We buy teaching equipment by tender for the country's technical colleges. We need a DIY quadcopter kit on which students learn flight control, wiring and sensor work; each college adds its own battery pack, autopilot and radio.

1. Volume is 4,000 kits a year. The price aim is 260 euros a kit, without pack, autopilot and radio.
2. Opposite motors stand 500 mm apart. With propellers turning it must stay within a 700 mm square, and within 320 mm of height, to suit our flight cages and shelves.
3. It lifts 1.5 kg of payload besides our 0.55 kg pack. Without these it weighs 1.2 kg at most. Full thrust is at least 1.5 times the loaded weight.
4. It hovers for 15 minutes without payload on our packs: four cells, 14.8 V, 5,000 mAh, XT60 plug, held by two 20 mm straps.
5. Students land hard. It must take 5 g with full load, on grass or concrete, and leave 140 mm of free height underneath for pack and payload.
6. It must accept what colleges own:
   - motors with M3 screws on a 16 mm circle;
   - power boards with holes at 45 x 45 mm;
   - companion computers up to 0.3 kg, with holes at 49 x 58 or 86 x 58 mm;
   - a depth camera of 124 x 29 x 26 mm and 150 g, with two M4 holes 95 mm apart or two M3 holes 45 or 50 mm apart.
7. The computer comes off for bench work without tools. Motors, arms and landing gear can be replaced with hand tools and no soldering.
8. There is room on top for an autopilot, and two spare power outlets.
9. Use is outdoors in dry weather, from 0 to 40 °C.
10. We expect a light engineering firm with machining, sheet work, casting, composites, printing, plastics and rubber moulding, finishing and electronics assembly, and the usual suppliers of stock sections, motor parts, connectors and fasteners.

**Design reasoning**

**What the brief means in newtons**

1. *Lift.* At the mass limits the aircraft weighs 1.2 + 1.5 + 0.55 = 3.25 kg. Thrust of 1.5 times that is 12 N a rotor. I design for 12.5 N.
2. *Landing.* My mass budget is 1.0 kg: 610 g of frame and 4 x 97.5 g of motor, controller and propeller. Loaded, that is 3.05 kg, and 5 g on two legs gives 75 N each.

**Choosing a propeller that the pack can turn**

3. *Four 254 mm propellers, driven directly.* They sweep 354 + 254 = 608 mm and leave 100 mm between discs.
   - A 203 mm propeller needs about 15,000 rpm for 12 N. A 920 rpm/V motor on 14.8 V reaches only 13,600 rpm unloaded.
   - A 305 mm propeller needs about 0.20 N m, or 20 A, from a 17 A motor.
4. *A 2216 outrunner.* It gives 0.0104 N m/A x 17 A = 0.177 N m at its peak, for 12.5 N at about 9,800 rpm. Hovering with full load takes 0.177 x 7.5/12.5 = 0.11 N m, under the continuous rating of about 0.14 N m.
5. *Propellers that tighten themselves.* Two rotors turn each way. The M6 studs are right-handed on the anticlockwise rotors and left-handed on the others, so drag tightens every nut. An E-clip and shim under the lower of two 684 bearings carry the thrust.

**Arms that students can replace**

6. *Tubes between two plates, not arms cut from sheet.* A tube resists twist and hides the leads. The 16 x 14 mm carbon tube lets an XT30 plug, 10.9 mm across its corners, pass through, so a tube is changed without soldering. Thrust puts 12.5 N x 173.5 mm = 2.2 N m on the root. At the two cross holes there that is about 17 MPa.
7. *Split clamps at both ends.* Their bores are 0.04 mm under the tube, and a 0.3 mm split lets the screws draw. A stud in a cross hole sets each tube's place and turn. Milled aluminium clamps would work, but eight root halves a kit make 32,000 a year, and the price aim calls for moulded PA6-GF30.
8. *Controllers under the motors, not in the body.* Phase leads stay out of the tubes and the downwash cools the board through six vents. Each motor has a three-pole plug and 90 mm of slack in its leads, so it lifts off without soldering.

**Two plates with different jobs**

9. *Bottom plate: 2 mm aluminium 7075-T6.* Each leg turns 75 N x 73 mm = 5.5 N m into it. Through the middle, 91 mm of width is left beside the openings, so the stress is 6 x 5,500/(91 x 2²) = 91 MPa before any peak at a hole. That is too close to the strength of phenolic laminate and far below the alloy's yield.
10. *Top plate: 2 mm phenolic laminate.* It sees mainly forces in its own plane. Carbon sheet would be stiffer than the laminate and lighter than the alloy, but it costs more and the mass limit doesn't need it.

**Landing on two legs**

11. *Two splayed legs, each with a skid.* Four separate legs would double the sockets and could catch in grass. A splay of 20° widens the track to 257 mm. At the socket's mouth the 16 mm tube carries 75 N x 67 mm = 5.0 N m, or 30 MPa.
12. *Foam sleeves on the 10 mm skid tubes.* They stand 2 mm prouder than the tees, so foam meets concrete first.

**Carrying packs, computers and cameras**

13. *Two 10 mm tubes under the body, not fixed brackets.* One pair of rails carries the tray, the computer and the camera.
   - The pack straps under a tray whose four jaws each take 2.05 kg x 5 g / 4 = 25 N on landing. I estimate that a jaw lets go at 110 N, to be tested. The clips are centred 10 mm from the middle of the body's hangers, so the rails hardly bend.
   - The computer's platform hangs on rings that touch on two narrow beads. It slides off the back by hand at an estimated 32 N. Full-contact rings under the body hold the rails with an estimated 160 N, so the rails stay.
   - The camera bracket slips over the front ends and is locked by two set screws.

**Power and leads**

14. An XT60 inlet in the bottom plate feeds a 52 mm distribution board through 12 AWG leads. Six XT30 sockets serve four arms and two spares. Each tube carries a power pair and a throttle pair. The supply to the arms has no fuse, because a blown one would drop the aircraft. The two spares have a 3 A blade fuse each. Without it, a short in a lead of 0.05 ohm would draw 14.8/0.05 = 296 A. The fuse passes 3 A x 14.8 V = 44 W, and I estimate 30 W for a computer with a camera. Long-nose pliers reach the fuses from the front, over the sockets. The autopilot is fed by the college's power module, between pack and inlet, so a blown fuse leaves it running.

**Making**

- Bottom plate: laser-cut, tumbled and anodised. It needs no tool, and tumbling protects the leads from sharp edges.
- Top plate, motor plates, tray and platform: routed laminate.
- Clamps, mounts, tees, hangers, rail clips and bracket: moulded PA6-GF30. Clamps part on their split face, so the saddles need no slides.
- Leg sockets: moulded along the leg's axis, then the tube seat is milled parallel and the insert holes are drilled.
- XT60 holder: moulded in unfilled PA6, because its snap arms must bend.
- Propellers: PA6-GF30 moulded over a nut with flats. The trailing edge is 0.9 mm thick so that it fills.
- Motor bases and rotor caps: turned and milled 6061-T6. Yokes: turned mild steel, which carries the magnets' flux. Shafts: 420 stainless, turned, hardened and ground.
- Rings, end caps: pressed EPDM. Battery pad: die-cut EPDM. Skid sleeves: moulded foam.
- Boards: FR4, with heavy copper for distribution.
- Bought: carbon tubes, wound stators, magnets, bearings, connectors, fuses, inserts and fasteners.

**Assembly and service**

1. Build and balance the motors. Put each controller in its mount, thread its leads through the tube, close the clamp, plug in the motor and screw it down.
2. Build the legs, tray and platform.
3. Fit the distribution board and hangers to the bottom plate. Hold the tray between the hangers and push the rails through, then add the power inlet and legs.
4. Lay in the arms, plug them in, and close the top plate with sixteen long screws.
5. Slide on platform and bracket. Screw on the propellers last.

**Check against the brief**

- Price: not costed. Parts, labour and the moulds' share at 4,000 kits a year have to be summed against the 260 euros before release. Moulded clamps, stock tubes, and alloy and laminate plates serve it.
- 500 mm diagonal: met. Square of 700 mm: met, 608 mm. Height of 320 mm: met, 281 mm.
- Mass of 1.2 kg: to be tested. The budget is 1.0 kg; the chosen plate materials bring my estimate nearer 1.09 kg.
- Thrust: to be tested for the first seconds, missed after them. 50 N over 3.05 kg is 1.67 times; at 1.09 kg empty it is 1.62. The current limit allows that for seconds only; after that, thrust is short of the 1.5 asked. This miss is open: a larger propeller on a motor with more torque per amp must give 1.5 x 3.14 x 9.81/4 = 11.6 N a rotor at 13.5 A, or the buyer, whom I have still to ask, must say that seconds are enough.
- Hover: to be tested. 4 x 0.06 N m x 576 rad/s = 138 W at the shafts. At an assumed 75% efficiency that is 12.5 A, or 19 minutes on 80% of the pack.
- Landing at 5 g: to be tested. At 1.09 kg empty each leg takes 77 N instead of 75 N. The tube and plate stresses stay low; the jaws and moulded sockets need drop tests.
- Free height of 140 mm: met, 161 mm under the camera shelf and 164 mm under the tray's pad.
- Motor, board, computer and camera patterns, XT60 and straps: met. There are holes or slots for M3 on a 16 mm circle, for 45 x 45, 49 x 58 and 86 x 58 mm, and for M4 at 95 mm and M3 at 45 to 50 mm; the strap slots are 22 mm long.
- Computer off without tools: met in layout; the sliding force is to be tested.
- Repairs without soldering: met with the kit's own spares, missed with a motor that a college already owns, which first needs a three-pole plug. The kit must include that plug on leads with crimp splices, which pliers close and vibration doesn't loosen; their room in the mount, beside the plug and the slack leads, has to be worked out. An arm, though, needs all sixteen top screws out.
- Autopilot room and two spare outlets: met, with a 100 mm square clear between the top plate's screw heads, and XT30 sockets 5 and 6.
- Dry weather to 40 °C: to be tested. I estimate 80 °C on the controller at loaded hover, but 119 °C at lasting full throttle, close to the 125 °C limit of its parts. If the test goes over that limit, the board needs a heat spreader. The 0 °C end isn't shown either: the rings' sliding force and the clamps' grip have to be tried cold.
- Known weak spot: full throttle draws 4 x 17 = 68 A, and the spares up to 2 x 3 = 6 A more, through a plug rated for 60 A. It is allowed for seconds only, and stays open until the motor changes as above or a test shows that the plug stands the heating in that time. Each controller measures its current and, after 5 s above 13.5 A, eases its motor back to that, so that 4 x 13.5 + 6 = 60 A. The delay is to be tested, and thrust then drops to 1.29 times the loaded weight.

I have still to put the leads with crimp splices into the model that follows. They hold up its release.

design.py (build123d, millimetres) builds the pieces and their assembly, and ends with product, the parts list, where each made piece names the folder of its shop programs. Its other words: bodies: what moves as one, the first standing still; joins: how the copies of a body hold; joints: a tree, each at 0 in the pose drawn; holds_by: the pair that keeps a setting, or hand, or load; stops: copies that meet at the end of a range; cables: drawn only; order: each copy with the way it comes from, and how far; show: about six seconds of the product at work; comes_out: pulls right out; carries: the load of its use; yearly: how many are made in a year; spec: the ratings, loads, sizes and flows of such a product; drives: what moves each axis; tools: tool points with their payload; balances: it walks, flies, swims or balances. Part 1 of 3:

FILE: design.py
"""500 mm X-frame development quadcopter with motors, controllers, propellers and camera bracket. The nose points to -y."""
import math

from build123d import *


# ---------------------------------------------------------------- sizes
DRAFT, BORE_DRAFT = 1, 0.6
SHUT_OFF = 3  # the lean of faces on which one mould half passes the other
M25_CLEAR, M3_CLEAR = 2.7, 3.2
M25_INSERT, M3_INSERT, INSERT_L = 3.5, 4, 4
LEAD_IN, WIDE_LEAD_IN = 0.3, 0.6  # chamfers at insert holes and tube ends, and at the bores that tubes are pushed into
NUT_POCKET = 5.7  # across the flats of an ISO 10511 M3 nut
PLAY = 0.2  # round what is located in or by a moulding
GRIP = 0.04  # a clamp's bore is so much smaller than its tube
SPLIT = 0.15  # half the gap that a clamp's screws draw on
SHEET = 2

# Body
MOTOR_RADIUS = 250
ARM_ANGLES = (225, 45, 315, 135)
SPIN = (1, 1, -1, -1)  # rotors 1 and 2 turn anticlockwise, 3 and 4 clockwise
BLADE_ANGLES = (-68, -75, -114, -111)
PLATE_W, PLATE_CORNER, PLATE_GAP = 144, 21, 28
BOTTOM_Z = 215
DECK_Z = BOTTOM_Z + SHEET
ARM_Z = DECK_Z + PLATE_GAP / 2
TOP_Z = DECK_Z + PLATE_GAP
TOP_SLOT, TOP_SLOT_Y = (29.5, 10.5), 58
ACCESSORY_GRID, ACCESSORY_D = (42.5, 58), 2.2
SIDE_HOLE_X, SIDE_HOLE_PITCH, HANGER_HOLE = 55, 20, 4.2
OVAL, OVAL_GRID = (18, 9.5), (34.5, 126)
EGG = ((42, 8), (53, 5))  # place along y and radius of the two ends
TIE_SLOT, TIE_SLOT_X, CENTRE_HOLE, LEG_WINDOW = (10, 2.5), 12, 5, 16
STACK_PITCH = 30.5

# Arm and root clamp; all tubes are stock roll-wrapped carbon, bought cut to length
TUBE_D, THIN_TUBE_D, TUBE_WALL = 16, 10, 1
ARM_L, PIP_INSET, PIP_HOLE = 155, 9.5, 3  # a stud in each saddle, here and in the tees, enters a cross hole
CLAMP_R, CLAMP_GRID = 76.5, (12, 22)
CHEEK, CLAMP_WEB, CHEEK_SLOT = (6.4, 29.2), 15, (2.4, 15)
COLLAR_D, COLLAR_END = 20, 14.5
CLAMP_BOSS, BOSS_RECESS = (8.8, 7.8), (5, 4)
ARM_START = CLAMP_R - PIP_INSET

# Motor mount: x runs outward from the motor axis, z from the arm axis
MOUTH_X, HULL_END = -60.5, -25
TUBE_END = ARM_START + ARM_L - MOTOR_RADIUS
SEAT_END = TUBE_END + 0.4  # clear of a sawn end, so that the stud locates the tube
MOUTH_EAR, MID_EAR, TIP_EAR, EAR_R = (-53.5, 12), (-28, 12.3), (11.5, 14), 3.3
BOAT_ROOT, BOAT_WAIST, BOAT_TIP = (-28, 11.6), (-2, 16.5), 20
MOUNT_WALL = 1.6
BAND_TOP, BAND_BOTTOM, KEEL_Z = 3, -6, -12.5
MOUTH_EAR_TOP = 3.6
CLAMP_EARS = ((MOUTH_EAR, -6.4), (MID_EAR, -7))  # each reaches down to the tip of its screw
HULL = ((MOUTH_X, 10.2, 4.4, 4.4, 10.2), (HULL_END, 11.7, 6.2, 5, -KEEL_Z))  # x, half width, depth of the chine, half width of the flat, depth
CAP_HULL = ((MOUTH_X, 10.2, 4.4, 4.4, 10.2), (HULL_END, 9.4, 6, 5, 10.6), (-21, 7.8, 4.5, 4.4, 8))
TONGUE, TONGUE_Z = (2.5, 6, 1.4), -9.9  # hooks the belly cover into the body
FLOOR_WINDOW = (42, 17.2)  # under the motor plate
BELLY_INSET, HULL_BLEND, MOUTH_BLEND = 6.4, 3, 9
VENT, VENT_X = (2, 11), (-16, -12, -8, -4, 0, 4)  # the downwash enters by the motor plate's slots and leaves past the controller's bridge
MOTOR_PCD, MOTOR_SLOT_PCD = 16, 22.6  # standard motor face 16 x 16, M3, measured between opposite holes; the plate's slots also take 16 x 19 and a square of 16
LEAD_SLOT_R, LEAD_SLOT_ANGLE, CLIP_HOLE = 17.7, 40, 9
LEAD_SLOTS = ((0, 6.4), (180, 3.6))  # direction and width; the outer one runs under the motor and passes its plug
MOTOR_Z = BAND_TOP + SHEET

BELL_D, YOKE_BORE, YOKE_Z = 28, 25.8, (5.5, 27)
BASE_D, BASE_H, BASE_VENT, BASE_VENT_H, BASE_VENT_R = 27.6, 5, 7, 3.4, 7
POST_D, POST_TOP, POST_SHOULDER_D, POST_BORE = 11, 26, 12.4, 7.8
BEARING_BORE, BEARING_D, BEARING_W, INNER_RING_D = 4, 9, 4, 5.6  # 684
BEARING_SEAT = BEARING_D - 0.012  # a light press, N7; collar and clip keep both bearings on their shoulders
STATOR_D, STATOR_Z, STATOR_H, SLOTS, TOOTH_W = 22, 8.2, 16, 12, 2
WINDING_R, END_TURN = (6.9, 10), 2.5
POLES, AIR_GAP, MAGNET_ANGLE, GLUE = 14, 0.25, 20, 0.03
CAP_Z, CAP_ROOF, CAP_RIM, CAP_SPOKE, CAP_TOP = STATOR_Z + STATOR_H, 28, 29.5, 32, 33
COMB_W, COMB_H = 1, 1.8  # the magnets stop on the cap's spigot, and a tooth stands in each gap between them
CAP_BORE, CAP_BOSS_D, SPOKES, SPOKE_W, CAP_HUB_R = 23.4, 12, 5, 3.4, 6.5
SEAT_D, SHAFT_COLLAR_D, SHAFT_COLLAR_H, SHAFT_STEP_D = 6.5, 7.8, 1, 5.2
PRESS = 0.03
STUD_D, STUD_PITCH, STUD_TOP, STUD_RELIEF = 6, 1, 41.5, (4.6, 2)
SHIM, CLIP_GROOVE, CLIP_T, SHAFT_END = 0.3, 3.2, 0.6, -2.2  # DIN 6799 size 3.2
PHASE_D, PHASE_PITCH, PHASE_BEND, PHASE_BEND_AT = 1.5, 1.7, 5.6, (10.9, -1.8)  # three thin-wall 18 AWG leads bend down into the motor plate's slot
PHASE_LOOP_R = 12  # under the plate 90 mm of each lie once round the motor's screws, so that the motor lifts off with its plug in
LEAD_SLEEVE_WALL, LEAD_SLEEVE_ARC, LEAD_SLEEVE_TAIL = 0.3, (62, 36), 3

# Propeller 10 x 4.5: z from the hub's underside
HUB_D, HUB_NECK_D, HUB_H, HUB_NECK_H, HUB_PARTING = 15, 12.4, 11, 3.5, 7
HUB_NUT_D, HUB_NUT_FLATS, HUB_NUT_HEAD, HUB_NUT_THREAD = 8.6, 7.8, (11, 1.2), 9  # the flats carry the torque
HUB_LIFT = 0.5  # the nut's turned end stands out and is the seat, so that the gates' stubs under the hub stay clear of the rotor cap
BLADE = (  # radius, leading edge y and z, trailing edge y and z, thickness
    (5.6, 4.4, 8.6, -4.4, 6.2, 3.4),
    (11, 6, 9.6, -8.6, 5, 3),
    (19, 8.4, 10.6, -14.8, 2.4, 2.6),
    (28, 10.4, 11.2, -19.2, 0.6, 2.4),
    (38, 10.6, 11.3, -18.6, 1.1, 2.2),
    (52, 9.7, 11.3, -16.3, 3.2, 2),
    (70, 8.5, 11.2, -13.5, 5.6, 1.7),
    (90, 7.2, 11.1, -10.6, 7.6, 1.5),
    (108, 6.2, 11, -8, 8.7, 1.4),
    (120, 5.4, 10.9, -6.3, 9.2, 1.3),
    (127, 3.8, 10.6, -5.2, 9.4, 1.3),
)
CAMBER, TRAILING_EDGE = 0.035, 0.9  # the trailing edge is blunt enough to fill

# Landing gear
SPLAY, SKID_X, SKID_L, LEG_L = 20, 128.5, 250, 200  # the skids are parallel
SLEEVE_D, SLEEVE_BORE, SLEEVE_L, SLEEVE_START, SLEEVE_BEADS = 19, 9.2, 96, 17.5, 6
SKID_Z = SLEEVE_D / 2
LEG_X = SKID_X - (BOTTOM_Z - SKID_Z) * math.tan(math.radians(SPLAY))
LEG_SPAN = (BOTTOM_Z - SKID_Z) / math.cos(math.radians(SPLAY))
SOCKET_X, SOCKET_GRID = 55.25, (24.5, 27)
FLANGE_T, FLANGE_EAR_R, SOCKET_D, SOCKET_L, SOCKET_SLIT = 4, 3.9, 20.8, 22, 1.8
SOCKET_INSERT_L = 6
SPIGOT_H, SPIGOT_TAPER = 1.2, 25  # centres the socket in the plate's window
CROSS_BOLT, CROSS_HEAD, CROSS_NUT = 15, 10.8, 9.8
TEE_STOP, TEE_H, TEE_NECK_D, TEE_BAR_D, TEE_L = 12.5, 28, 20.6, 15, 34
TEE_EAR, TEE_EAR_H, TEE_EAR_SEAT = (12.9, 23), 5.5, 3.5
TEE_BOLT, TEE_BOLT_H, TEE_BOLT_SEAT = 8.8, 8.8, 5.5
SOCKET_STOP = LEG_SPAN - TEE_STOP - LEG_L
END_CAP_D, END_CAP_BORE, END_CAP_L, END_CAP_FLOOR = 12.8, 9.6, 13, 2

# Payload rails
RAIL_PITCH, RAIL_L, RAIL_FRONT = 60, 250, -98
HANGER_H, HANGER_T, HANGER_D, HANGER_BORE, HANGER_SCREWS, HANGER_Y = 16, 6, 20.6, 16, 14, 50
RAIL_Z = BOTTOM_Z - HANGER_H
RING_D, RING_W, RING_SQUEEZE = 18, 9, 0.2  # under the body each ring grips its rail with about 40 N
RING_BEAD, RING_BEAD_Z = 0.5, 3.5  # the platform's rings touch on two beads only, with about 8 N, so that it slides and the rails stay
CLIP_W, CLIP_DROP, CLIP_JAW_D, CLIP_MOUTH, CLIP_STRUT = 8, 31, 14.4, 8, ((25.4, -4.5), (14.4, -26))
CLIP_GRIP = 0.2  # the jaws are sprung open by so much on the rail, and each grips with about 18 N
TRAY_L, TRAY_W, TRAY_END_W, TRAY_WAIST_L, TRAY_GRID = 100, 52, 43, 70, (28, 80)
STRAP_SLOT, STRAP_SLOT_X, STRAP_SLOT_Y = (22, 3), (13.5, 22), 18.5  # for two 20 mm hook-and-loop straps of 200 N each, which go on with the buyer's pack
PAD = (20, 90, 1.5)
TRAY_Z = RAIL_Z - CLIP_DROP - SHEET
PLATFORM, PLATFORM_NOTCH, PLATFORM_HANGERS = (93, 65), (17.5, 19), 36
PLATFORM_Y = 110  # behind the body
COMPUTER_GRIDS = ((86, 58), (49, 58))  # standard companion computer patterns
STAR_R, STAR_SLOTS, PLATFORM_GRID = (7, 22), 8, (36, 50)
PLATFORM_Z = RAIL_Z - HANGER_H - SHEET
SUNK_HEAD_D = 5.6  # ISO 10642 M2.5

# Camera bracket: y up from the rail axes, z forward from its face
BRACKET_Y, BRACKET_T, BRACKET_DEPTH = -96, 3, 16
WING_X, WING_TIP, WING_Y, CAMERA_Y = 54, 61.5, (-35, -5), -20
BRACKET_COLLAR_D, BRACKET_PAD, BRIDGE_Y = 15, (9, 9.5), (-5.5, -2.5)
SHELF_W, SHELF_T, SHELF_FRONT, SHELF_HOLES = 71, 2.5, 8, 36
SHELF_Y = WING_Y[0] - SHELF_T  # its top is 15 under the holes; the standard camera of 124 x 29 x 26 needs 14.5
BRACKET_FILLET, LIP_FILLET = BRACKET_T / 2, 0.6  # behind the face plate, and at the root of the shelf's lip, where it clears the camera
SET_SCREW_Z = -9.5  # locks the bracket to the rail
CAMERA_HOLES = ((95, 4.2), (45, 3.2), (50, 3.2))  # standard depth camera patterns: pitch, diameter
LIDAR_HOLES, LIDAR_HOLE_D = ((-47.5, 9.5), (-47.5, -6), (51.15, 1.5)), 1.8

PDB_W, PDB_T, PDB_PITCH, STANDOFF_H = 52, 1.6, 45, 5
PDB_Z = DECK_Z + STANDOFF_H
XT30, XT30_PITCH, XT30_NOSE, XT30_PLUG_L = (10.2, 5.2), 5, (8, 14), 12  # standard XT30: width and height, pins, nose from the pins
XT60, XT60_PITCH, XT60_BODY, XT60_GRIP = (15.6, 8.2), 7.2, (2.2, 16.4), 8  # standard XT60
MR30, MR30_PITCH, MR30_BODY, MR30_GRIP, MR30_STROKE = (11.5, 5.2), 3.5, (4.2, 13.2), 7.5, 6  # standard MR30
PLUG_GRIP, SMALL_PIN_HOLE, LARGE_PIN_HOLE, LEAD_HOLE = 0.02, 1.9, 2.7, 1.6
OUTLET_R, SIDE_OUTLET_Y, FRONT_OUTLET_X, INLET_Y = 17, 8, 7.5, 9.5
OUTLETS = (  # middle of the pins and the way that the socket faces: arms 1 to 4, then two for peripherals
    (-OUTLET_R, -SIDE_OUTLET_Y, 180), (OUTLET_R, SIDE_OUTLET_Y, 0), (OUTLET_R, -SIDE_OUTLET_Y, 0), (-OUTLET_R, SIDE_OUTLET_Y, 180),
    (-FRONT_OUTLET_X, -OUTLET_R, 270), (FRONT_OUTLET_X, -OUTLET_R, 270),
)
FUSE_HOLDER, FUSE, FUSE_PITCH, FUSE_Y = (5.5, 12, 5), (3.8, 10.9, 10.5), 8, -6  # low-profile mini blade fuses behind the two peripheral outlets; they stand higher than the sockets, where pliers grip them
XT60_RECESS = (9.5, 6.5, 9, 0.5)  # the grip recess in each side: from the back, length, width, depth
HOLDER_AT, HOLDER_WINDOW, HOLDER_BODY, HOLDER_SKIRT, HOLDER_FLANGE, HOLDER_Z = (46, 29.5), (11, 18.6), (10.7, 18.3), 11.6, (15.6, 14.3), (-15, 5.5)
INLET_Z = (-20, 4)  # standard XT60H with its sheath; the pack's plug hangs below rail and leg socket, where fingers reach it
HOLDER_BARB, HOLDER_ARM_W, HOLDER_ARM_Z, HOLDER_LEDGE, HOLDER_TOOTH = 0.6, 4, (-7, 4.4), 0.8, (5.4, 0.45, 7)  # the arms are so wide at their free ends
HOLDER_SLIT, HOLDER_SLIT_DEPTH = 0.8, 1.9  # at the root of a slit: its width, and its reach through the wall
TOOTH_Z = INLET_Z[1] - XT60_RECESS[0] - PLAY
ESC, ESC_CORNER, ESC_X, ESC_PEGS = (36, 22, 1.2), 5, -6, (20, 22)  # the controller lies in the mount's belly
ESC_Z = BAND_BOTTOM - 0.3 - ESC[2]
ESC_SOCKET_X, ESC_POWER_PADS, ESC_SIGNAL_PADS, ESC_NOTCH_D = -5.5, (-13.5, 7), (-16.4, 1.1), 2
SERVO_PLUG, SERVO_PITCH, SERVO_PLUG_AT = (7.6, 14, 2.6), 2.54, (33, 9)  # loose until an autopilot is fitted

BASE = (Align.CENTER, Align.CENTER, Align.MIN)
HEAD = (Align.CENTER, Align.CENTER, Align.MAX)
SIDES = (1, -1)


# ---------------------------------------------------------------- helpers
def grid(x, y, at=(0, 0)):
    """The four corners of a pattern x by y."""
    return [(at[0] + i * x / 2, at[1] + j * y / 2) for i in SIDES for j in SIDES]


def pair(point):
    return [(point[0], side * point[1]) for side in SIDES]


def drafted(sketch, z0, z1):
    """A sketch raised from z0 to z1, narrowing on the way by the mould's draft."""
    solids = []
    for face in sketch.faces():
        prism = Solid.extrude(face, (0, 0, abs(z1 - z0)))
        walls = [wall for wall in prism.faces() if abs(wall.normal_at().Z) < 0.5]
        solid = prism.draft(walls, Plane.XY, DRAFT)
        solids.append(Pos(0, 0, z0) * (solid if z1 > z0 else solid.mirror(Plane.XY)))
    return solids


def spread(height):
    """What a shut-off's lean adds to a width over this height."""
    return 2 * abs(height) * math.tan(math.radians(SHUT_OFF))


def shut_off(size, places, tip, root):
    """Blades of one mould half that pass the other: so large at the height of their tips, and wider toward their roots."""
    return [Solid.make_loft([Pos(x, y, z) * Wire.make_rect(size[0] + more, size[1] + more) for z, more in ((tip, 0), (root, spread(root - tip)))]) for x, y in places]


def oblong(size, radius, places=((0, 0),)):
    with BuildSketch(mode=Mode.PRIVATE) as sketch:
        with Locations(*places):
            RectangleRounded(size[0], size[1], radius)
    return sketch.sketch


def discs(radius, places=((0, 0),)):
    with BuildSketch(mode=Mode.PRIVATE) as sketch:
        with Locations(*places):
            Circle(radius)
    return sketch.sketch


def hexagon(flats, places=((0, 0),), turn=0):
    with BuildSketch(mode=Mode.PRIVATE) as sketch:
        with Locations(*places):
            RegularPolygon(flats / 2, 6, major_radius=False, rotation=turn)
    return sketch.sketch


def profile(points):
    """Half the section of a round piece, as radius and height."""
    with BuildSketch(Plane.XZ, mode=Mode.PRIVATE) as sketch:
        with BuildLine():
            Polyline(*points, close=True)
        make_face()
    return sketch.sketch


def rod(d, start, end):
    start, end = Vector(start), Vector(end)
    return Solid.make_cylinder(d / 2, (end - start).length, Plane(start, z_dir=end - start))


def pins(d, places, z0, z1):
    return [rod(d, (x, y, z0), (x, y, z1)) for x, y in places]


def core_pin(d, tip, root):
    """A moulded bore: d at its tip, widening toward its root."""
    tip, root = Vector(tip), Vector(root)
    length = (root - tip).length
    return Solid.make_cone(d / 2, d / 2 + length * math.tan(math.radians(BORE_DRAFT)), length, Plane(tip, z_dir=root - tip))


def lead_in(d, mouth, inward, size=LEAD_IN):
    """The chamfer at the mouth of a bore."""
    return Solid.make_cone(d / 2 + size, d / 2 - size, 2 * size, Plane(mouth, z_dir=inward))


def insert_hole(d, mouth, floor):
    return rod(d, mouth, floor) + lead_in(d, mouth, Vector(floor) - Vector(mouth))


def cove(radius, y, z, side, way, length):
    """The fillet at the root of a drafted ledge that runs along x: its corner lies at y and z, its face looks to that side of y, and it stands out this way along z."""
    reach, lean = radius + 0.1, math.tan(math.radians(DRAFT))
    corner = [(0, 0), (-reach * lean, reach), (-0.5, reach), (-0.5, -0.5), (reach, -0.5), (reach, 0)]
    section = Face(Wire.make_polygon([(-length / 2, y + side * u, z + way * v) for u, v in corner]))
    return Solid.extrude(section.fillet_2d(radius, [section.vertices().sort_by_distance((-length / 2, y, z))[0]]), (length, 0, 0))


def near(sketch, points):
    """The corners of a sketch that lie nearest to these points."""
    return [sketch.vertices().sort_by_distance((x, y, 0))[0] for x, y in points]


def hollow_corners(sketch):
    """The re-entrant corners of a sketch's outline."""
    face = sketch.faces()[0]
    ring = [Vector(0.2 * math.cos(k * math.pi / 12), 0.2 * math.sin(k * math.pi / 12)) for k in range(24)]
    return [v for v in face.outer_wire().vertices() if sum(face.is_inside(Vector(v) + step) for step in ring) > 13]


# ---------------------------------------------------------------- body
def centre_plate():
    """What both plates share: outline, clamp windows and screws, leg and hanger holes."""
    with BuildSketch(mode=Mode.PRIVATE) as sketch:
        Rectangle(PLATE_W, PLATE_W)
        chamfer(sketch.vertices(), PLATE_CORNER)
        fillet(sketch.vertices(), 4)
        with PolarLocations(CLAMP_R, 4, 45):
            RectangleRounded(CLAMP_BOSS[0] + 2 * PLAY, CLAMP_BOSS[1] + 2 * PLAY, 1.5, mode=Mode.SUBTRACT)
            with GridLocations(*CLAMP_GRID, 2, 2):
                Circle(M3_CLEAR / 2, mode=Mode.SUBTRACT)
        with GridLocations(2 * SOCKET_X, 0, 2, 1), GridLocations(*SOCKET_GRID, 2, 2):
            Circle(M3_CLEAR / 2, mode=Mode.SUBTRACT)
        with GridLocations(RAIL_PITCH, 2 * HANGER_Y, 2, 2), GridLocations(HANGER_SCREWS, 0, 2, 1):
            Circle(M25_CLEAR / 2, mode=Mode.SUBTRACT)
    return sketch.sketch


def make_top_plate():
    with BuildPart() as plate:
        with BuildSketch():
            add(centre_plate())
            with GridLocations(0, 2 * TOP_SLOT_Y, 1, 2):
                SlotOverall(*TOP_SLOT, mode=Mode.SUBTRACT)
            with GridLocations(*ACCESSORY_GRID, 2, 2):
                Circle(ACCESSORY_D / 2, mode=Mode.SUBTRACT)
            with GridLocations(2 * SIDE_HOLE_X, 0, 2, 1), GridLocations(SIDE_HOLE_PITCH, SIDE_HOLE_PITCH, 2, 3):
                Circle(M25_CLEAR / 2, mode=Mode.SUBTRACT)
        extrude(amount=SHEET)
    return plate.part


def egg():
    """A cable opening: two arcs and their tangents."""
    (y0, r0), (y1, r1) = EGG
    lean = math.asin((r0 - r1) / (y1 - y0))
    low, high = (r0 * math.cos(lean), y0 + r0 * math.sin(lean)), (r1 * math.cos(lean), y1 + r1 * math.sin(lean))
    with BuildSketch(mode=Mode.PRIVATE) as sketch:
        with BuildLine():
            Line(low, high)
            ThreePointArc(high, (0, y1 + r1), (-high[0], high[1]))
            Line((-high[0], high[1]), (-low[0], low[1]))
            ThreePointArc((-low[0], low[1]), (0, y0 - r0), low)
        make_face()
    return sketch.sketch


def make_bottom_plate():
    with BuildPart() as plate:
        with BuildSketch():
            add(centre_plate())
            for turn in (0, 180):
                add(egg(), rotation=turn, mode=Mode.SUBTRACT)
            with GridLocations(*OVAL_GRID, 2, 2):
                SlotOverall(*OVAL, mode=Mode.SUBTRACT)
            with GridLocations(2 * SOCKET_X, 0, 2, 1):
                Circle(LEG_WINDOW / 2, mode=Mode.SUBTRACT)
            with GridLocations(2 * TIE_SLOT_X, 0, 2, 1):
                SlotOverall(*TIE_SLOT, rotation=90, mode=Mode.SUBTRACT)
            with Locations(*grid(PDB_PITCH, PDB_PITCH), *grid(STACK_PITCH, STACK_PITCH), *grid(*ACCESSORY_GRID)):
                Circle(M3_CLEAR / 2, mode=Mode.SUBTRACT)
            with GridLocations(RAIL_PITCH, 2 * HANGER_Y, 2, 2):
                Circle(HANGER_HOLE / 2, mode=Mode.SUBTRACT)
            Circle(CENTRE_HOLE / 2, mode=Mode.SUBTRACT)
            with Locations(HOLDER_AT):
                RectangleRounded(*HOLDER_WINDOW, 1.2, mode=Mode.SUBTRACT)
        extrude(amount=SHEET)
    return plate.part


def tube(d, length, holes=(), hole_d=0):
    """A length of tube along x with chamfered ends. Cross holes: the place along it, and the turn from z."""
    with BuildPart() as piece:
        with BuildSketch(Plane.YZ):
            Circle(d / 2)
            Circle(d / 2 - TUBE_WALL, mode=Mode.SUBTRACT)
        extrude(amount=length)
        chamfer(piece.edges().filter_by(GeomType.CIRCLE).group_by(SortBy.RADIUS)[-1], LEAD_IN)
        for x, turn in holes:
            with Locations((x, 0)):
                Cylinder(hole_d / 2, 2 * d, rotation=(turn, 0, 0), mode=Mode.SUBTRACT)
    return piece.part


def make_arm_tube():
    return tube(TUBE_D, ARM_L, ((PIP_INSET, 0), (ARM_L - PIP_INSET, 0)), PIP_HOLE)


def make_leg_tube():
    return tube(TUBE_D, LEG_L, ((CROSS_BOLT - SOCKET_STOP, 0), (LEG_L - PIP_INSET, 90)), M3_CLEAR)


def make_skid_tube():
    return tube(THIN_TUBE_D, SKID_L)


def make_rail():
    return tube(THIN_TUBE_D, RAIL_L)


def pip(x, way):
    """The stud in a saddle that locates a tube by its cross hole."""
    root = Plane((x, 0, way * (TUBE_D / 2 + 0.5)), z_dir=(0, 0, -way))
    return Solid.make_cone(PIP_HOLE / 2 - 0.05, PIP_HOLE / 2 - 0.2, 0.5 + TUBE_WALL, root)


def make_root_clamp():
    top, cheek_x = PLATE_GAP / 2, CLAMP_GRID[0] / 2
    face_x = cheek_x + CHEEK[0] / 2
    with BuildPart() as clamp:
        # Two slotted cheeks take the screws and space the plates
        add(drafted(oblong(CHEEK, 1.6, [(cheek_x, 0), (-cheek_x, 0)]), SPLIT, top))
        add(drafted(oblong((CLAMP_GRID[0], CLAMP_WEB), 1), SPLIT, top))
        add(drafted(oblong(CHEEK_SLOT, 0.8, [(cheek_x, 0), (-cheek_x, 0)]), top, 5), mode=Mode.SUBTRACT)
        # The saddle runs through both and out into a flared collar with a rib
        with BuildSketch(Plane.XY):
            r = COLLAR_D / 2
            with BuildLine():
                Polyline((face_x + 1.5, r), (COLLAR_END - 0.6, r), (COLLAR_END - 0.1, r - 0.5), (COLLAR_END, 0), (-cheek_x - 2, 0), (-cheek_x - 2, r), (face_x - 1, r), (face_x - 1, r + 1.6), (face_x - 0.3, r + 1.6))
                RadiusArc((face_x - 0.3, r + 1.6), (face_x + 1.5, r), -2)
            make_face()
        revolve(axis=Axis.X, revolution_arc=180)
        with BuildSketch(Plane.XZ):
            Polygon((face_x - 1, r - 1), (COLLAR_END - 1, r - 1), (COLLAR_END - 1, r), (face_x - 1, top - 0.8), align=None)
        extrude(amount=0.6, both=True)
        split(bisect_by=Plane.XY.offset(SPLIT))
        add(rod(TUBE_D - GRIP, (-20, 0, 0), (20, 0, 0)), mode=Mode.SUBTRACT)
        add(pip(0, 1))
        add(drafted(oblong((4.6, 2.6), 0.8, pair((0, 3.8))), SPLIT, top - 1.5), mode=Mode.SUBTRACT)
        # The boss locates it in the plate's window
        add(drafted(oblong(CLAMP_BOSS, 1.5), top, top + SHEET))
        add(drafted(oblong(BOSS_RECESS, 0.8), top + SHEET, top + SHEET - 0.8), mode=Mode.SUBTRACT)
        add([core_pin(M3_CLEAR, (x, y, top), (x, y, 0)) for x, y in grid(*CLAMP_GRID)], mode=Mode.SUBTRACT)
    return clamp.part


# ---------------------------------------------------------------- motor mount
def boat(inset=0.0, start=BOAT_ROOT[0]):
    """The plan of the mount under the motor, from start to its tip."""
    root, waist = (BOAT_ROOT[0], BOAT_ROOT[1] - inset), (BOAT_WAIST[0], BOAT_WAIST[1] - inset)
    shoulder = (TIP_EAR[0] - 0.45 * inset, TIP_EAR[1] + 0.4 - 0.9 * inset)
    with BuildSketch(mode=Mode.PRIVATE) as sketch:
        with BuildLine():
            for side in SIDES:
                ThreePointArc(*[(x, side * y) for x, y in (root, waist, shoulder)])
            ThreePointArc(shoulder, (BOAT_TIP - inset, 0), pair(shoulder)[1])
            Line(*pair(root))
        make_face()
        if start > root[0]:
            with Locations((start, 0)):
                Rectangle(100, 100, align=(Align.MAX, Align.CENTER), mode=Mode.SUBTRACT)
    return sketch.sketch


def eared(outline, ears, blend=1.5):
    """An outline with round screw ears blended in."""
    with BuildSketch(mode=Mode.PRIVATE) as sketch:
        add(outline)
        with Locations(*[place for ear in ears for place in pair(ear)]):
            Circle(EAR_R)
        fillet(hollow_corners(sketch), blend)
    return sketch.sketch


def hull(rows, way):
    """A faceted shell round the tube, above (1) or below (-1) the split; the facets run out in a round mouth."""
    lean, wires = math.tan(math.radians(DRAFT)), []
    for k, (x, half, chine, flat, depth) in enumerate(rows):
        end = (k == 0) - (k == len(rows) - 1)
        side = [(half, SPLIT), (half - lean * chine, chine), (flat, depth)]
        section = Face(Wire.make_polygon([(x + end * lean * z, y, way * z) for y, z in side + [(-y, z) for y, z in side[::-1]]]))
        wires.append(section.fillet_2d(HULL_BLEND if k else MOUTH_BLEND, [v for v in section.vertices() if abs(v.Z) > 1]).outer_wire())
    return Solid.make_loft(wires, ruled=True)


def clamp_flange(end):
    """The plan of the split faces, with the ears of the four clamp screws."""
    with BuildSketch(mode=Mode.PRIVATE) as sketch:
        edge = [(MOUTH_X + 0.3, HULL[0][1] + 0.3), (MOUTH_EAR[0] - 2.2, MOUTH_EAR[1] + 1.4), (MOUTH_EAR[0], HULL[0][1] + 0.5), (end, HULL[1][1] + 0.3)]
        Polygon(*[(x, -y) for x, y in edge], *edge[::-1], align=None)
    return eared(sketch.sketch, (MOUTH_EAR, MID_EAR), 3)


def make_mount_body():
    floor = BAND_BOTTOM + MOUNT_WALL
    with BuildPart() as mount:
        # Saddle with its clamp ears
        add(hull(HULL, -1))
        add(drafted(clamp_flange(MID_EAR[0]), -SPLIT, -2.2))
        for ear, bottom in CLAMP_EARS:
            add(drafted(discs(EAR_R - 0.1, pair(ear)), -SPLIT, bottom))
        # The band that carries the motor plate, with a windowed floor that holds the controller down
        add(drafted(eared(boat(), [TIP_EAR]), -SPLIT, BAND_BOTTOM))
        add(drafted(eared(boat(start=MID_EAR[0] + EAR_R + 0.2), [TIP_EAR]), -SPLIT, BAND_TOP))
        add(drafted(boat(MOUNT_WALL, HULL_END), BAND_TOP, floor), mode=Mode.SUBTRACT)
        add(drafted(discs(EAR_R - 0.1, pair(TIP_EAR)), floor, BAND_TOP))
        with BuildSketch(Plane.XY.offset(BAND_BOTTOM)):
            with Locations((HULL_END + FLOOR_WINDOW[0] / 2, 0)):
                Rectangle(*FLOOR_WINDOW)
            add(boat(MOUNT_WALL + 1.2), mode=Mode.INTERSECT)
        extrude(amount=MOUNT_WALL + 1, mode=Mode.SUBTRACT)
        # Tube seat, cable way, and the notch for the cover's tongue
        add(rod(TUBE_D - GRIP, (MOUTH_X - 1, 0, 0), (SEAT_END, 0, 0)), mode=Mode.SUBTRACT)
        add(rod(TUBE_D - 2 * TUBE_WALL, (TUBE_END, 0, 0), (HULL_END + 1, 0, 0)), mode=Mode.SUBTRACT)
        add(drafted(oblong((6, TONGUE[1] + 0.8), 0.4, [(TUBE_END + 2.2, 0)]), 0, TONGUE_Z - PLAY), mode=Mode.SUBTRACT)
        add(pip(TUBE_END - PIP_INSET, -1))
        # The clamp's inserts go in from below, so that their screws draw them against a shoulder
        for ear, bottom in CLAMP_EARS:
            add(pins(M25_CLEAR, pair(ear), bottom, 0) + pins(M25_INSERT + 2 * LEAD_IN, pair(ear), KEEL_Z, bottom), mode=Mode.SUBTRACT)
            add([insert_hole(M25_INSERT, (x, y, bottom), (x, y, bottom + INSERT_L)) for x, y in pair(ear)], mode=Mode.SUBTRACT)
        add([insert_hole(M25_INSERT, (x, y, BAND_TOP), (x, y, BAND_BOTTOM)) for x, y in pair(TIP_EAR)], mode=Mode.SUBTRACT)
    return mount.part


def make_mount_cap():
    with BuildPart() as cap:
        add(hull(CAP_HULL, 1))
        add(drafted(clamp_flange(MID_EAR[0]), SPLIT, BAND_TOP))
        add(drafted(discs(EAR_R - 0.2, pair(MOUTH_EAR)), BAND_TOP - 1, MOUTH_EAR_TOP))
        # The ears under the motor plate land on the body, level with its band; the mouth's screws draw on the gap
        add(drafted(discs(EAR_R - 0.1, pair(MID_EAR)), SPLIT, -SPLIT))
        add(rod(TUBE_D - GRIP, (MOUTH_X - 1, 0, 0), (SEAT_END, 0, 0)), mode=Mode.SUBTRACT)
        add(Solid.make_cone(TUBE_D / 2 - TUBE_WALL, 5.6, 4.8, Plane((TUBE_END, 0, 0), z_dir=(1, 0, 0))), mode=Mode.SUBTRACT)
        add(pip(TUBE_END - PIP_INSET, 1))
        add(pins(5, pair(MOUTH_EAR), MOUTH_EAR_TOP, 12), mode=Mode.SUBTRACT)
        add(pins(M25_CLEAR, pair(MOUTH_EAR) + pair(MID_EAR), -SPLIT, MOUTH_EAR_TOP), mode=Mode.SUBTRACT)
    return cap.part


def belly(wall=0.0):
    """The belly cover's outside, or what lies so far within it."""
    rows = ((BAND_BOTTOM, 0.1 + wall), (BAND_BOTTOM - 1.2 + 0.4 * wall, 0.2 + wall), (KEEL_Z + wall, BELLY_INSET + 0.4 * wall))
    return Solid.make_loft([(Pos(0, 0, z) * boat(inset)).faces()[0].outer_wire() for z, inset in rows], ruled=True)


def belly_end(z):
    """Where the cover's drafted open end lies at this height."""
    return HULL_END + 0.1 + (BAND_BOTTOM - z) * math.tan(math.radians(DRAFT))


def make_belly_cover():
    ear_z, end = BAND_BOTTOM - MOUNT_WALL, belly_end(BAND_BOTTOM)
    pegs = grid(*ESC_PEGS, (ESC_X, 0))
    with BuildPart() as cover:
        add(belly())
        add(belly(MOUNT_WALL), mode=Mode.SUBTRACT)
        # Ears, with scallops for the screw heads
        add([boss & belly(0.5) for boss in drafted(discs(4, pair(TIP_EAR)), KEEL_Z, BAND_BOTTOM)])
        add(drafted(discs(EAR_R - 0.1, pair(TIP_EAR)), BAND_BOTTOM, ear_z))
        add(drafted(discs(2.7, pair(TIP_EAR)), KEEL_Z, ear_z), mode=Mode.SUBTRACT)
        add(pins(M25_CLEAR, pair(TIP_EAR), ear_z, BAND_BOTTOM), mode=Mode.SUBTRACT)
        # Four posts with pegs carry and locate the controller
        add([post & belly(0.5) for post in drafted(discs(1.6, pegs), KEEL_Z, ESC_Z)])
        add(pins(ESC_NOTCH_D - 2 * PLAY, pegs, ESC_Z, BAND_BOTTOM - 0.2))
        add(drafted(oblong(VENT, 0.7, [(x, 0) for x in VENT_X]), KEEL_Z, KEEL_Z + MOUNT_WALL + 0.2), mode=Mode.SUBTRACT)
        # The open end abuts the saddle, and its tongue lies in the saddle's notch
        split(bisect_by=Plane((end, 0, BAND_BOTTOM), z_dir=(1, 0, math.tan(math.radians(DRAFT)))))
        with BuildSketch(Plane.XZ):
            tip, back, foot = end - TONGUE[0], end + 1.8, KEEL_Z + 1
            Polygon((belly_end(foot), foot), (back, foot), (back - 0.1, TONGUE_Z + TONGUE[2]), (tip, TONGUE_Z + TONGUE[2]), (tip, TONGUE_Z + 0.4), (tip + 0.7, TONGUE_Z), (belly_end(TONGUE_Z), TONGUE_Z), align=None)
        extrude(amount=TONGUE[1] / 2, both=True)
    return cover.part


def make_motor_plate():
    (_, fork, *_), (nose_x, nose, *_) = CAP_HULL[1:]
    with BuildPart() as plate:
        with BuildSketch() as plan:
            add(eared(boat(), [MID_EAR, TIP_EAR]))
            # The fork passes either side of the cap's nose
            with BuildSketch(mode=Mode.PRIVATE) as notch:
                edge = [(MID_EAR[0] - 8, fork + 0.4), (HULL_END + 0.2, fork + 0.3), (nose_x + 0.4, nose + 0.3)]
                Polygon(*[(x, -y) for x, y in edge], *edge[::-1], align=None)
                fillet(near(notch, pair(edge[1]) + pair(edge[2])), 1.2)
            add(notch.sketch, mode=Mode.SUBTRACT)
            for middle, width in LEAD_SLOTS:
                SlotArc(Edge.make_circle(LEAD_SLOT_R - width / 2, start_angle=middle - LEAD_SLOT_ANGLE / 2, end_angle=middle + LEAD_SLOT_ANGLE / 2), width, mode=Mode.SUBTRACT)
            Circle(CLIP_HOLE / 2, mode=Mode.SUBTRACT)
            with PolarLocations((MOTOR_PCD + MOTOR_SLOT_PCD) / 4, 4, 45):
                SlotCenterToCenter((MOTOR_SLOT_PCD - MOTOR_PCD) / 2, M3_CLEAR, mode=Mode.SUBTRACT)
            with Locations(*pair(MID_EAR), *pair(TIP_EAR)):
                Circle(M25_CLEAR / 2, mode=Mode.SUBTRACT)
        extrude(amount=SHEET)
    return plate.part


# ---------------------------------------------------------------- motor
MOTOR_SCREWS = grid(MOTOR_PCD / math.sqrt(2), MOTOR_PCD / math.sqrt(2))


def make_motor_base():
    seat, bore, post = BEARING_SEAT / 2, POST_BORE / 2, POST_D / 2 - GLUE
    with BuildPart() as base:
        revolve(profile([
            (seat + 0.2, 0), (BASE_D / 2 - 0.4, 0), (BASE_D / 2, 0.4), (BASE_D / 2, BASE_H), (POST_SHOULDER_D / 2, BASE_H), (POST_SHOULDER_D / 2, STATOR_Z),
            (post, STATOR_Z), (post, POST_TOP - 0.3), (post - 0.3, POST_TOP), (seat + 0.2, POST_TOP), (seat, POST_TOP - 0.2), (seat, POST_TOP - BEARING_W),
            (bore, POST_TOP - BEARING_W), (bore, BEARING_W), (seat, BEARING_W), (seat, 0.2)]))
        # Four vents, open at the rim; the outer one is open there to its full height and passes the leads
        with BuildSketch():
            with PolarLocations(BASE_VENT_R + 6, 4):
                RectangleRounded(12, BASE_VENT, 2)
        extrude(amount=BASE_VENT_H, mode=Mode.SUBTRACT)
        with BuildSketch():
            with PolarLocations(BASE_VENT_R + 2.5, 4):
                RectangleRounded(5, BASE_VENT, 2)
            with Locations((BASE_VENT_R + 6, 0)):
                RectangleRounded(12, BASE_VENT, 2)
        extrude(amount=BASE_H, mode=Mode.SUBTRACT)
        add(pins(3, MOTOR_SCREWS, 0, BASE_H), mode=Mode.SUBTRACT)
    return base.part


def make_stator():
    with BuildPart() as stator:
        with BuildSketch(Plane.XY.offset(STATOR_Z)):
            Circle(STATOR_D / 2)
            Circle(WINDING_R[1] + 0.1, mode=Mode.SUBTRACT)
            with PolarLocations(STATOR_D / 2, SLOTS, 180 / SLOTS):
                Rectangle(3, 1.2, mode=Mode.SUBTRACT)
            with PolarLocations(sum(WINDING_R) / 2, SLOTS):
                Rectangle(4.2, TOOTH_W)
            Circle(WINDING_R[0] - 0.1)
            Circle(POST_D / 2, mode=Mode.SUBTRACT)
        extrude(amount=STATOR_H)
    return stator.part


def make_winding():
    low, high = STATOR_Z - END_TURN, STATOR_Z + STATOR_H + END_TURN
    with BuildPart() as winding:
        with BuildSketch(Plane.XZ):
            with Locations((sum(WINDING_R) / 2, (low + high) / 2)):
                RectangleRounded(WINDING_R[1] - WINDING_R[0], high - low, 1)
        revolve()
        with Locations((0, 0, STATOR_Z)):
            with PolarLocations(sum(WINDING_R) / 2, SLOTS):
                Box(5, TOOTH_W, STATOR_H, align=BASE, mode=Mode.SUBTRACT)
            with PolarLocations(sum(WINDING_R) / 2, SLOTS, 180 / SLOTS):
                Box(5, 0.5, high, align=BASE, mode=Mode.SUBTRACT)
    return winding.part


def phase_bend(angle):
    """Where the middle phase lead is at this angle of its bend, and its heading there."""
    (x, z), turn = PHASE_BEND_AT, math.radians(angle)
    return Vector(x + PHASE_BEND * math.cos(turn), 0, z + PHASE_BEND * math.sin(turn)), Vector(math.sin(turn), 0, -math.cos(turn))


def make_lead_sleeve():
    """Heat-shrink round the three leads where they leave the base."""
    (start, heading), (end, _) = map(phase_bend, LEAD_SLEEVE_ARC)
    tail, wide = start - heading * LEAD_SLEEVE_TAIL, 2 * PHASE_PITCH + PHASE_D
    with BuildPart() as sleeve:
        with BuildLine():
            Line(tail, start)
            TangentArc(start, end, tangent=heading)
        with BuildSketch(Plane(tail, x_dir=(0, 1, 0), z_dir=heading)):
            SlotOverall(wide + 2 * LEAD_SLEEVE_WALL, PHASE_D + 2 * LEAD_SLEEVE_WALL)
            SlotOverall(wide, PHASE_D, mode=Mode.SUBTRACT)
        sweep()
    return sleeve.part


def make_yoke():
    (low, high), inner, outer = YOKE_Z, YOKE_BORE / 2, BELL_D / 2
    with BuildPart() as yoke:
        revolve(profile([(inner, low), (outer, low), (outer, high), (inner + 0.2, high), (inner, high - 0.2)]))
    return yoke.part


def make_magnet():
    inner, outer = STATOR_D / 2 + AIR_GAP, YOKE_BORE / 2 - GLUE
    with BuildPart() as magnet:
        revolve(profile([(inner, STATOR_Z), (outer, STATOR_Z), (outer, STATOR_Z + STATOR_H), (inner, STATOR_Z + STATOR_H)]), revolution_arc=MAGNET_ANGLE)
    return magnet.part


def cap_sector(outer):
    """The rooms between the spokes of the rotor cap, out to this radius."""
    with BuildSketch(mode=Mode.PRIVATE) as sketch:
        Circle(outer)
        Circle(CAP_HUB_R, mode=Mode.SUBTRACT)
        with PolarLocations(outer / 2, SPOKES, 180 / SPOKES):
            Rectangle(outer + 2, SPOKE_W, mode=Mode.SUBTRACT)
        fillet(sketch.vertices().filter_by(lambda v: abs(v.Y) > 0.01), 1.6)
    return sketch.sketch


def make_rotor_cap():
    spigot, bore, rim, tips = YOKE_BORE / 2 - GLUE, SEAT_D / 2, BELL_D / 2, CAP_Z - COMB_H
    with BuildPart() as cap:
        revolve(profile([
            (CAP_BORE / 2, tips), (spigot - LEAD_IN, tips), (spigot, tips + LEAD_IN), (spigot, YOKE_Z[1]), (rim, YOKE_Z[1]), (rim, CAP_SPOKE - 1.2), (rim - 1.2, CAP_SPOKE),
            (CAP_BOSS_D / 2, CAP_SPOKE), (CAP_BOSS_D / 2, CAP_TOP), (bore, CAP_TOP), (bore, CAP_ROOF + 0.3), (bore + 0.3, CAP_ROOF), (CAP_BORE / 2, CAP_ROOF)]))
        with BuildSketch(Plane.XY.offset(tips)):
            Circle(rim)
            with PolarLocations(spigot, POLES, 180 / POLES):
                Rectangle(4, COMB_W, mode=Mode.SUBTRACT)
        extrude(amount=COMB_H, mode=Mode.SUBTRACT)
        extrude(Pos(0, 0, CAP_RIM) * cap_sector(rim + 3), CAP_SPOKE - CAP_RIM, mode=Mode.SUBTRACT)
        extrude(Pos(0, 0, CAP_ROOF) * cap_sector(CAP_BORE / 2 - 0.1), CAP_RIM - CAP_ROOF, mode=Mode.SUBTRACT)
    return cap.part


def shaft():
    """Journal with a clip groove, collar, press seat for the cap, and the M6 stud for the propeller."""
    journal, seat, stud, groove = BEARING_BORE / 2, (SEAT_D + PRESS) / 2, STUD_D / 2, -SHIM - CLIP_T - 0.1
    collar, seat_top = CAP_ROOF - SHAFT_COLLAR_H, CAP_TOP - 0.5
    with BuildPart() as piece:
        revolve(profile([
            (0, SHAFT_END), (journal - 0.3, SHAFT_END), (journal, SHAFT_END + 0.3), (journal, groove), (CLIP_GROOVE / 2, groove), (CLIP_GROOVE / 2, -SHIM), (journal, -SHIM),
            (journal, POST_TOP), (SHAFT_STEP_D / 2, POST_TOP), (SHAFT_STEP_D / 2, collar), (SHAFT_COLLAR_D / 2, collar), (SHAFT_COLLAR_D / 2, CAP_ROOF), (seat, CAP_ROOF),
            (seat, seat_top - 0.3), (seat - 0.3, seat_top), (STUD_RELIEF[0] / 2, seat_top), (STUD_RELIEF[0] / 2, seat_top + STUD_RELIEF[1]), (stud, seat_top + STUD_RELIEF[1]),
            (stud, STUD_TOP - 0.7), (stud - 0.7, STUD_TOP), (0, STUD_TOP)]))
    return piece.part


def make_right_hand_shaft():
    return shaft()


def make_left_hand_shaft():
    return shaft()


# ---------------------------------------------------------------- propeller
def mean_line(row, s):
    """The point at the share s of a blade section's chord, from its leading edge."""
    radius, lead_y, lead_z, trail_y, trail_z, _ = row
    return Vector(radius, lead_y + (trail_y - lead_y) * s, lead_z + (trail_z - lead_z) * s + CAMBER * (lead_y - trail_y) * 4 * s * (1 - s))


def aerofoil(row):
    shares = (1, 0.8, 0.55, 0.3, 0.12, 0.03)
    half = [Vector(0, 0, (row[5] - TRAILING_EDGE * s) * 1.3 * math.sqrt(s) * (1 - s) + TRAILING_EDGE / 2 * math.sqrt(s)) for s in shares]
    upper = [mean_line(row, s) + h for s, h in zip(shares, half)]
    lower = [mean_line(row, s) - h for s, h in zip(shares, half)]
    points = upper + [mean_line(row, 0)] + lower[::-1]
    return Wire([Edge.make_spline(points, parameters=list(range(len(points)))), Edge.make_line(lower[0], upper[0])])


def hub_nut(threaded=True):
    with BuildPart() as nut:
        with BuildSketch(Plane.XY.offset(-HUB_LIFT)):
            Circle(HUB_NUT_D / 2)
            Rectangle(HUB_NUT_FLATS, 2 * HUB_NUT_D, mode=Mode.INTERSECT)
        extrude(amount=HUB_LIFT + HUB_H)
        with Locations((0, 0, HUB_H)):
            Cylinder(HUB_NUT_HEAD[0] / 2, HUB_NUT_HEAD[1], align=HEAD)
        if threaded:
            add(pins(STUD_D, [(0, 0)], -HUB_LIFT, HUB_NUT_THREAD), mode=Mode.SUBTRACT)
    return nut.part


def make_hub_nut():
    return hub_nut()


def make_ccw_propeller():
    blade = Solid.make_loft([aerofoil(row) for row in BLADE])
    hub, neck = HUB_D / 2, HUB_NECK_D / 2
    with BuildPart() as propeller:
        revolve(profile([(0, 0), (neck, 0), (neck + 0.1, HUB_NECK_H - 1), (hub - 0.1, HUB_NECK_H), (hub, HUB_PARTING), (hub - 0.1, HUB_H - 0.6), (hub - 0.7, HUB_H), (0, HUB_H)]))
        with PolarLocations(0, 2):
            add(blade)
        add(hub_nut(threaded=False), mode=Mode.SUBTRACT)
    return propeller.part


def make_cw_propeller():
    with BuildPart() as propeller:
        add(make_ccw_propeller())
        mirror(about=Plane.XZ, mode=Mode.REPLACE)
    return propeller.part


# ---------------------------------------------------------------- landing gear
LEG_WAY = Vector(math.sin(math.radians(SPLAY)), 0, -math.cos(math.radians(SPLAY)))
LEG_PLANE = Plane((0, 0, 0), x_dir=(0, 1, 0), z_dir=LEG_WAY)  # z down the leg, x along the cross bolt
SOCKET_SCREWS = grid(*SOCKET_GRID, (SOCKET_X - LEG_X, 0))

def socket_moulding(seat):
    """The leg socket round this tube seat, without its insert holes."""
    bolt = LEG_WAY * CROSS_BOLT
    with BuildPart() as socket:
        add(core_pin(SOCKET_D, LEG_WAY * SOCKET_L, LEG_WAY * -5))
        split(bisect_by=Plane.XY.offset(-1), keep=Keep.BOTTOM)
        with BuildSketch(mode=Mode.PRIVATE) as flange:
            with Locations((SOCKET_X - LEG_X, 0)):
                Rectangle(SOCKET_GRID[0] + 3.5, SOCKET_GRID[1] + 1)
            with Locations(*SOCKET_SCREWS):
                Circle(FLANGE_EAR_R)
            fillet(hollow_corners(flange), 3)
        add(drafted(flange.sketch, -FLANGE_T, 0))
        add([Solid.make_cone(FLANGE_EAR_R - 0.1, 3, SOCKET_INSERT_L - FLANGE_T, Plane((x, y, -FLANGE_T), z_dir=(0, 0, -1))) for x, y in SOCKET_SCREWS])
        spigot = LEG_WINDOW / 2 - PLAY / 2
        add(Solid.make_cone(spigot, spigot - SPIGOT_H * math.tan(math.radians(SPIGOT_TAPER)), SPIGOT_H, Plane((SOCKET_X - LEG_X, 0, 0))))
        # Bosses for the cross bolt, which pins the tube and draws the slit shut; its nut sits in a pocket
        for side, reach in ((-1, CROSS_HEAD), (1, CROSS_NUT + 2.4)):
            add(Solid.make_cone(4.7, 4.4, reach - 6, Plane(bolt + Vector(0, 6 * side, 0), z_dir=(0, side, 0))))
        extrude(Plane(bolt + Vector(0, CROSS_NUT, 0), z_dir=(0, 1, 0)) * hexagon(NUT_POCKET), 3, mode=Mode.SUBTRACT)
        add(rod(M3_CLEAR, bolt - Vector(0, 15, 0), bolt + Vector(0, 15, 0)), mode=Mode.SUBTRACT)
        # Tube seat with a shoulder, a relief above it, and the clamping slit
        add(seat, mode=Mode.SUBTRACT)
        add(Solid.make_cone(TUBE_D / 2 - 0.5, TUBE_D / 2 + 0.5, 1, LEG_PLANE.offset(SOCKET_L - 1)), mode=Mode.SUBTRACT)
        add(Solid.make_cone(6.2, 6.5, SOCKET_STOP + 0.1, LEG_PLANE).split(Plane.XY.offset(-2.5), Keep.BOTTOM), mode=Mode.SUBTRACT)
        add(LEG_PLANE * drafted(oblong((SOCKET_SLIT, SOCKET_D + 4), 0.4), SOCKET_L, SOCKET_STOP + 3)[0], mode=Mode.SUBTRACT)
    return socket.part


def make_leg_socket():
    with BuildPart() as socket:
        add(socket_moulding(rod(TUBE_D - GRIP, LEG_WAY * SOCKET_STOP, LEG_WAY * (SOCKET_L + 1))))
        add([insert_hole(M3_INSERT, (x, y, 0), (x, y, -SOCKET_INSERT_L)) for x, y in SOCKET_SCREWS], mode=Mode.SUBTRACT)
    return socket.part


TEE_BOLTS = (((TEE_EAR[0], TEE_EAR[1]), TEE_EAR_SEAT), ((-TEE_EAR[0], TEE_EAR[1]), TEE_EAR_SEAT), ((0, TEE_BOLT), TEE_BOLT_SEAT))


def make_tee_half():
    """x along the skid, y up the leg, z out from the split."""
    bar, neck = TEE_BAR_D / 2, TEE_NECK_D / 2
    with BuildPart() as tee:
        with BuildSketch():
            Polygon((-TEE_L / 2, 0), (TEE_L / 2, 0), (TEE_L / 2 - 0.2, bar - 0.6), (TEE_L / 2 - 0.8, bar), (0.8 - TEE_L / 2, bar), (0.2 - TEE_L / 2, bar - 0.6), align=None)
        revolve(axis=Axis.X)
        with BuildSketch():
            Polygon((0, 0), (bar - 0.6, 0), (neck, TEE_STOP + 2), (neck, TEE_H - 0.8), (neck - 0.5, TEE_H - 0.3), (0, TEE_H), align=None)
        revolve(axis=Axis.Y)
        add(drafted(oblong((2 * TEE_EAR[0] + 8.4, 8.8), 3.5, [(0, TEE_EAR[1])]), 0, TEE_EAR_H))
        add(drafted(discs(4.5, [(0, TEE_BOLT)]), 0, TEE_BOLT_H))
        split(bisect_by=Plane.XY.offset(SPLIT))
        add(rod(THIN_TUBE_D - GRIP, (-TEE_L, 0, 0), (TEE_L, 0, 0)), mode=Mode.SUBTRACT)
        add(rod(TUBE_D - GRIP, (0, TEE_STOP, 0), (0, TEE_H + 1, 0)), mode=Mode.SUBTRACT)
        add(Rot(0, 0, 90) * pip(TEE_STOP + PIP_INSET, 1))
        add(drafted(oblong((2.6, 4.4), 1, [(4.8, TEE_BOLT), (-4.8, TEE_BOLT)]), 0, 4), mode=Mode.SUBTRACT)
        # Each pocket takes a nut or a screw head, so both halves are alike
        for place, seat in TEE_BOLTS:
            extrude(Pos(0, 0, seat) * hexagon(NUT_POCKET, [place], 0 if place[0] == 0 else 30), 5, mode=Mode.SUBTRACT)
            add(pins(M3_CLEAR, [place], 0, seat), mode=Mode.SUBTRACT)
    return tee.part


def make_skid_sleeve():
    outer, inner, bead = SLEEVE_D / 2, SLEEVE_BORE / 2, SLEEVE_L / SLEEVE_BEADS
    grooves = [point for k in range(1, SLEEVE_BEADS) for point in ((outer, k * bead - 1.3), (outer - 1.4, k * bead), (outer, k * bead + 1.3))]
    with BuildPart() as sleeve:
        revolve(profile([(inner, 1), (inner + 1, 0), (outer - 2, 0), (outer, 2.5), *grooves, (outer, SLEEVE_L - 2.5), (outer - 2, SLEEVE_L), (inner + 1, SLEEVE_L), (inner, SLEEVE_L - 1)]))
    return sleeve.part


def make_end_cap():
    with BuildPart() as cap:
        Cylinder(END_CAP_D / 2, END_CAP_L, align=BASE)
        fillet(cap.edges().sort_by(Axis.Z)[-1], 2.5)
        Cylinder(END_CAP_BORE / 2, END_CAP_L - END_CAP_FLOOR, align=BASE, mode=Mode.SUBTRACT)
        add(lead_in(END_CAP_BORE, (0, 0, 0), (0, 0, 1), WIDE_LEAD_IN), mode=Mode.SUBTRACT)
    return cap.part


# ---------------------------------------------------------------- payload rails
def make_hanger():
    """z along the rail, y toward the plate that it is screwed to."""
    with BuildPart() as hanger:
        with BuildSketch():
            Circle(HANGER_D / 2)
            Rectangle(HANGER_D, HANGER_H, align=(Align.CENTER, Align.MIN))
            Circle(HANGER_BORE / 2, mode=Mode.SUBTRACT)
        extrude(amount=HANGER_T / 2, both=True)
        chamfer(hanger.edges().filter_by(Plane.XY).filter_by(lambda e: e.center().Y < HANGER_H - 0.1), 0.4)
        for x, d in ((HANGER_SCREWS / 2, M25_INSERT), (0, 3), (-HANGER_SCREWS / 2, M25_INSERT)):
            add(insert_hole(d, (x, HANGER_H, 0), (x, HANGER_H - INSERT_L - 1.5, 0)), mode=Mode.SUBTRACT)
    return hanger.part


def grommet(bore):
    """A ring for a hanger's eye; bore: its inside, from the middle to one end."""
    groove, lip, end, cheek = HANGER_BORE / 2, RING_D / 2, RING_W / 2, HANGER_T / 2
    half = [*bore, (lip - 1, end), (lip, end - 0.9), (lip, cheek), (groove, cheek)]
    with BuildPart() as ring:
        revolve(profile(half + [(r, -z) for r, z in half[::-1]]))
    return ring.part


def make_rubber_ring():
    grip = (THIN_TUBE_D - RING_SQUEEZE) / 2
    return grommet([(grip, RING_W / 2 - WIDE_LEAD_IN), (grip + WIDE_LEAD_IN, RING_W / 2)])


def make_sliding_ring():
    grip, clear, foot = (THIN_TUBE_D - RING_SQUEEZE) / 2, THIN_TUBE_D / 2 + PLAY / 2, RING_BEAD_Z - RING_BEAD / 2
    return grommet([(clear, foot - RING_BEAD), (grip, foot), (grip, foot + RING_BEAD), (grip + WIDE_LEAD_IN, RING_W / 2)])


def make_rail_clip():
    """z along the rails, y up from their axes."""
    (top_x, top_y), (foot_x, foot_y) = CLIP_STRUT
    rails = [(side * RAIL_PITCH / 2, 0) for side in SIDES]
    middle = [((side * (top_x + foot_x) / 2, (top_y + foot_y) / 2 + 0.5), side * math.degrees(math.atan2(top_y - foot_y, top_x - foot_x))) for side in SIDES]
    length = math.hypot(top_x - foot_x, top_y - foot_y)
    with BuildSketch() as outline:
        for place, angle in middle:
            with Locations(place):
                SlotCenterToCenter(length - 2, 7.4, rotation=angle)
        with Locations(*rails):
            Circle(CLIP_JAW_D / 2)
        with Locations(*[(side * TRAY_GRID[0] / 2, 3.5 - CLIP_DROP) for side in SIDES]):
            RectangleRounded(8, 7, 0.6)
        with Locations((0, 4.5 - CLIP_DROP)):
            Rectangle(TRAY_GRID[0], 3)
    with BuildSketch() as windows:
        for place, angle in middle:
            with Locations(place):
                SlotOverall(length - 4.5, 3.2, rotation=angle)
    with BuildPart() as clip:
        for side in SIDES:
            add(drafted(outline.sketch, 0, side * CLIP_W / 2))
        for side in SIDES:
            add(drafted(windows.sketch, side * CLIP_W / 2, 0), mode=Mode.SUBTRACT)
        # The jaws are a little smaller than the rails, and open outward
        add(pins(THIN_TUBE_D - CLIP_GRIP, rails, -CLIP_W, CLIP_W), mode=Mode.SUBTRACT)
        add([lead_in(THIN_TUBE_D - CLIP_GRIP, (x, y, side * CLIP_W / 2), (0, 0, -side), WIDE_LEAD_IN) for x, y in rails for side in SIDES], mode=Mode.SUBTRACT)
        mouths = oblong((8, CLIP_MOUTH), 0.2, [(side * (RAIL_PITCH / 2 + 6), 0) for side in SIDES])
        for side in SIDES:
            add(drafted(mouths, side * CLIP_W / 2, 0), mode=Mode.SUBTRACT)
        for side in SIDES:
            x = side * TRAY_GRID[0] / 2
            add(insert_hole(M25_INSERT, (x, -CLIP_DROP, 0), (x, INSERT_L + 1.5 - CLIP_DROP, 0)), mode=Mode.SUBTRACT)
    return clip.part


def countersinks(places):
    """Seats for ISO 10642 M2.5 heads, in the face z = 0."""
    return [Solid.make_cone(SUNK_HEAD_D / 2, M25_CLEAR / 2, (SUNK_HEAD_D - M25_CLEAR) / 2, Plane((x, y, 0))) for x, y in places]


def make_battery_tray():
    with BuildPart() as tray:
        with BuildSketch() as plan:
            side = [(TRAY_END_W / 2, -TRAY_L / 2), (TRAY_END_W / 2 + 1, -TRAY_WAIST_L / 2 - 5), (TRAY_W / 2, -TRAY_WAIST_L / 2)]
            side += [(x, -y) for x, y in side[::-1]]
            Polygon(*side, *[(-x, -y) for x, y in side], align=None)
            fillet(plan.vertices(), 4)
            for x in STRAP_SLOT_X:
                with GridLocations(2 * x, 2 * STRAP_SLOT_Y, 2, 2):
                    SlotOverall(*STRAP_SLOT, rotation=90, mode=Mode.SUBTRACT)
            with GridLocations(*TRAY_GRID, 2, 2):
                Circle(M25_CLEAR / 2, mode=Mode.SUBTRACT)
        extrude(amount=SHEET)
        add(countersinks(grid(*TRAY_GRID)), mode=Mode.SUBTRACT)
    return tray.part


def make_battery_pad():
    with BuildPart() as pad:
        extrude(oblong(PAD, 6), PAD[2])
    return pad.part


PLATFORM_SCREWS = [(x + side * HANGER_SCREWS / 2, y) for x, y in grid(RAIL_PITCH, PLATFORM_HANGERS) for side in SIDES]
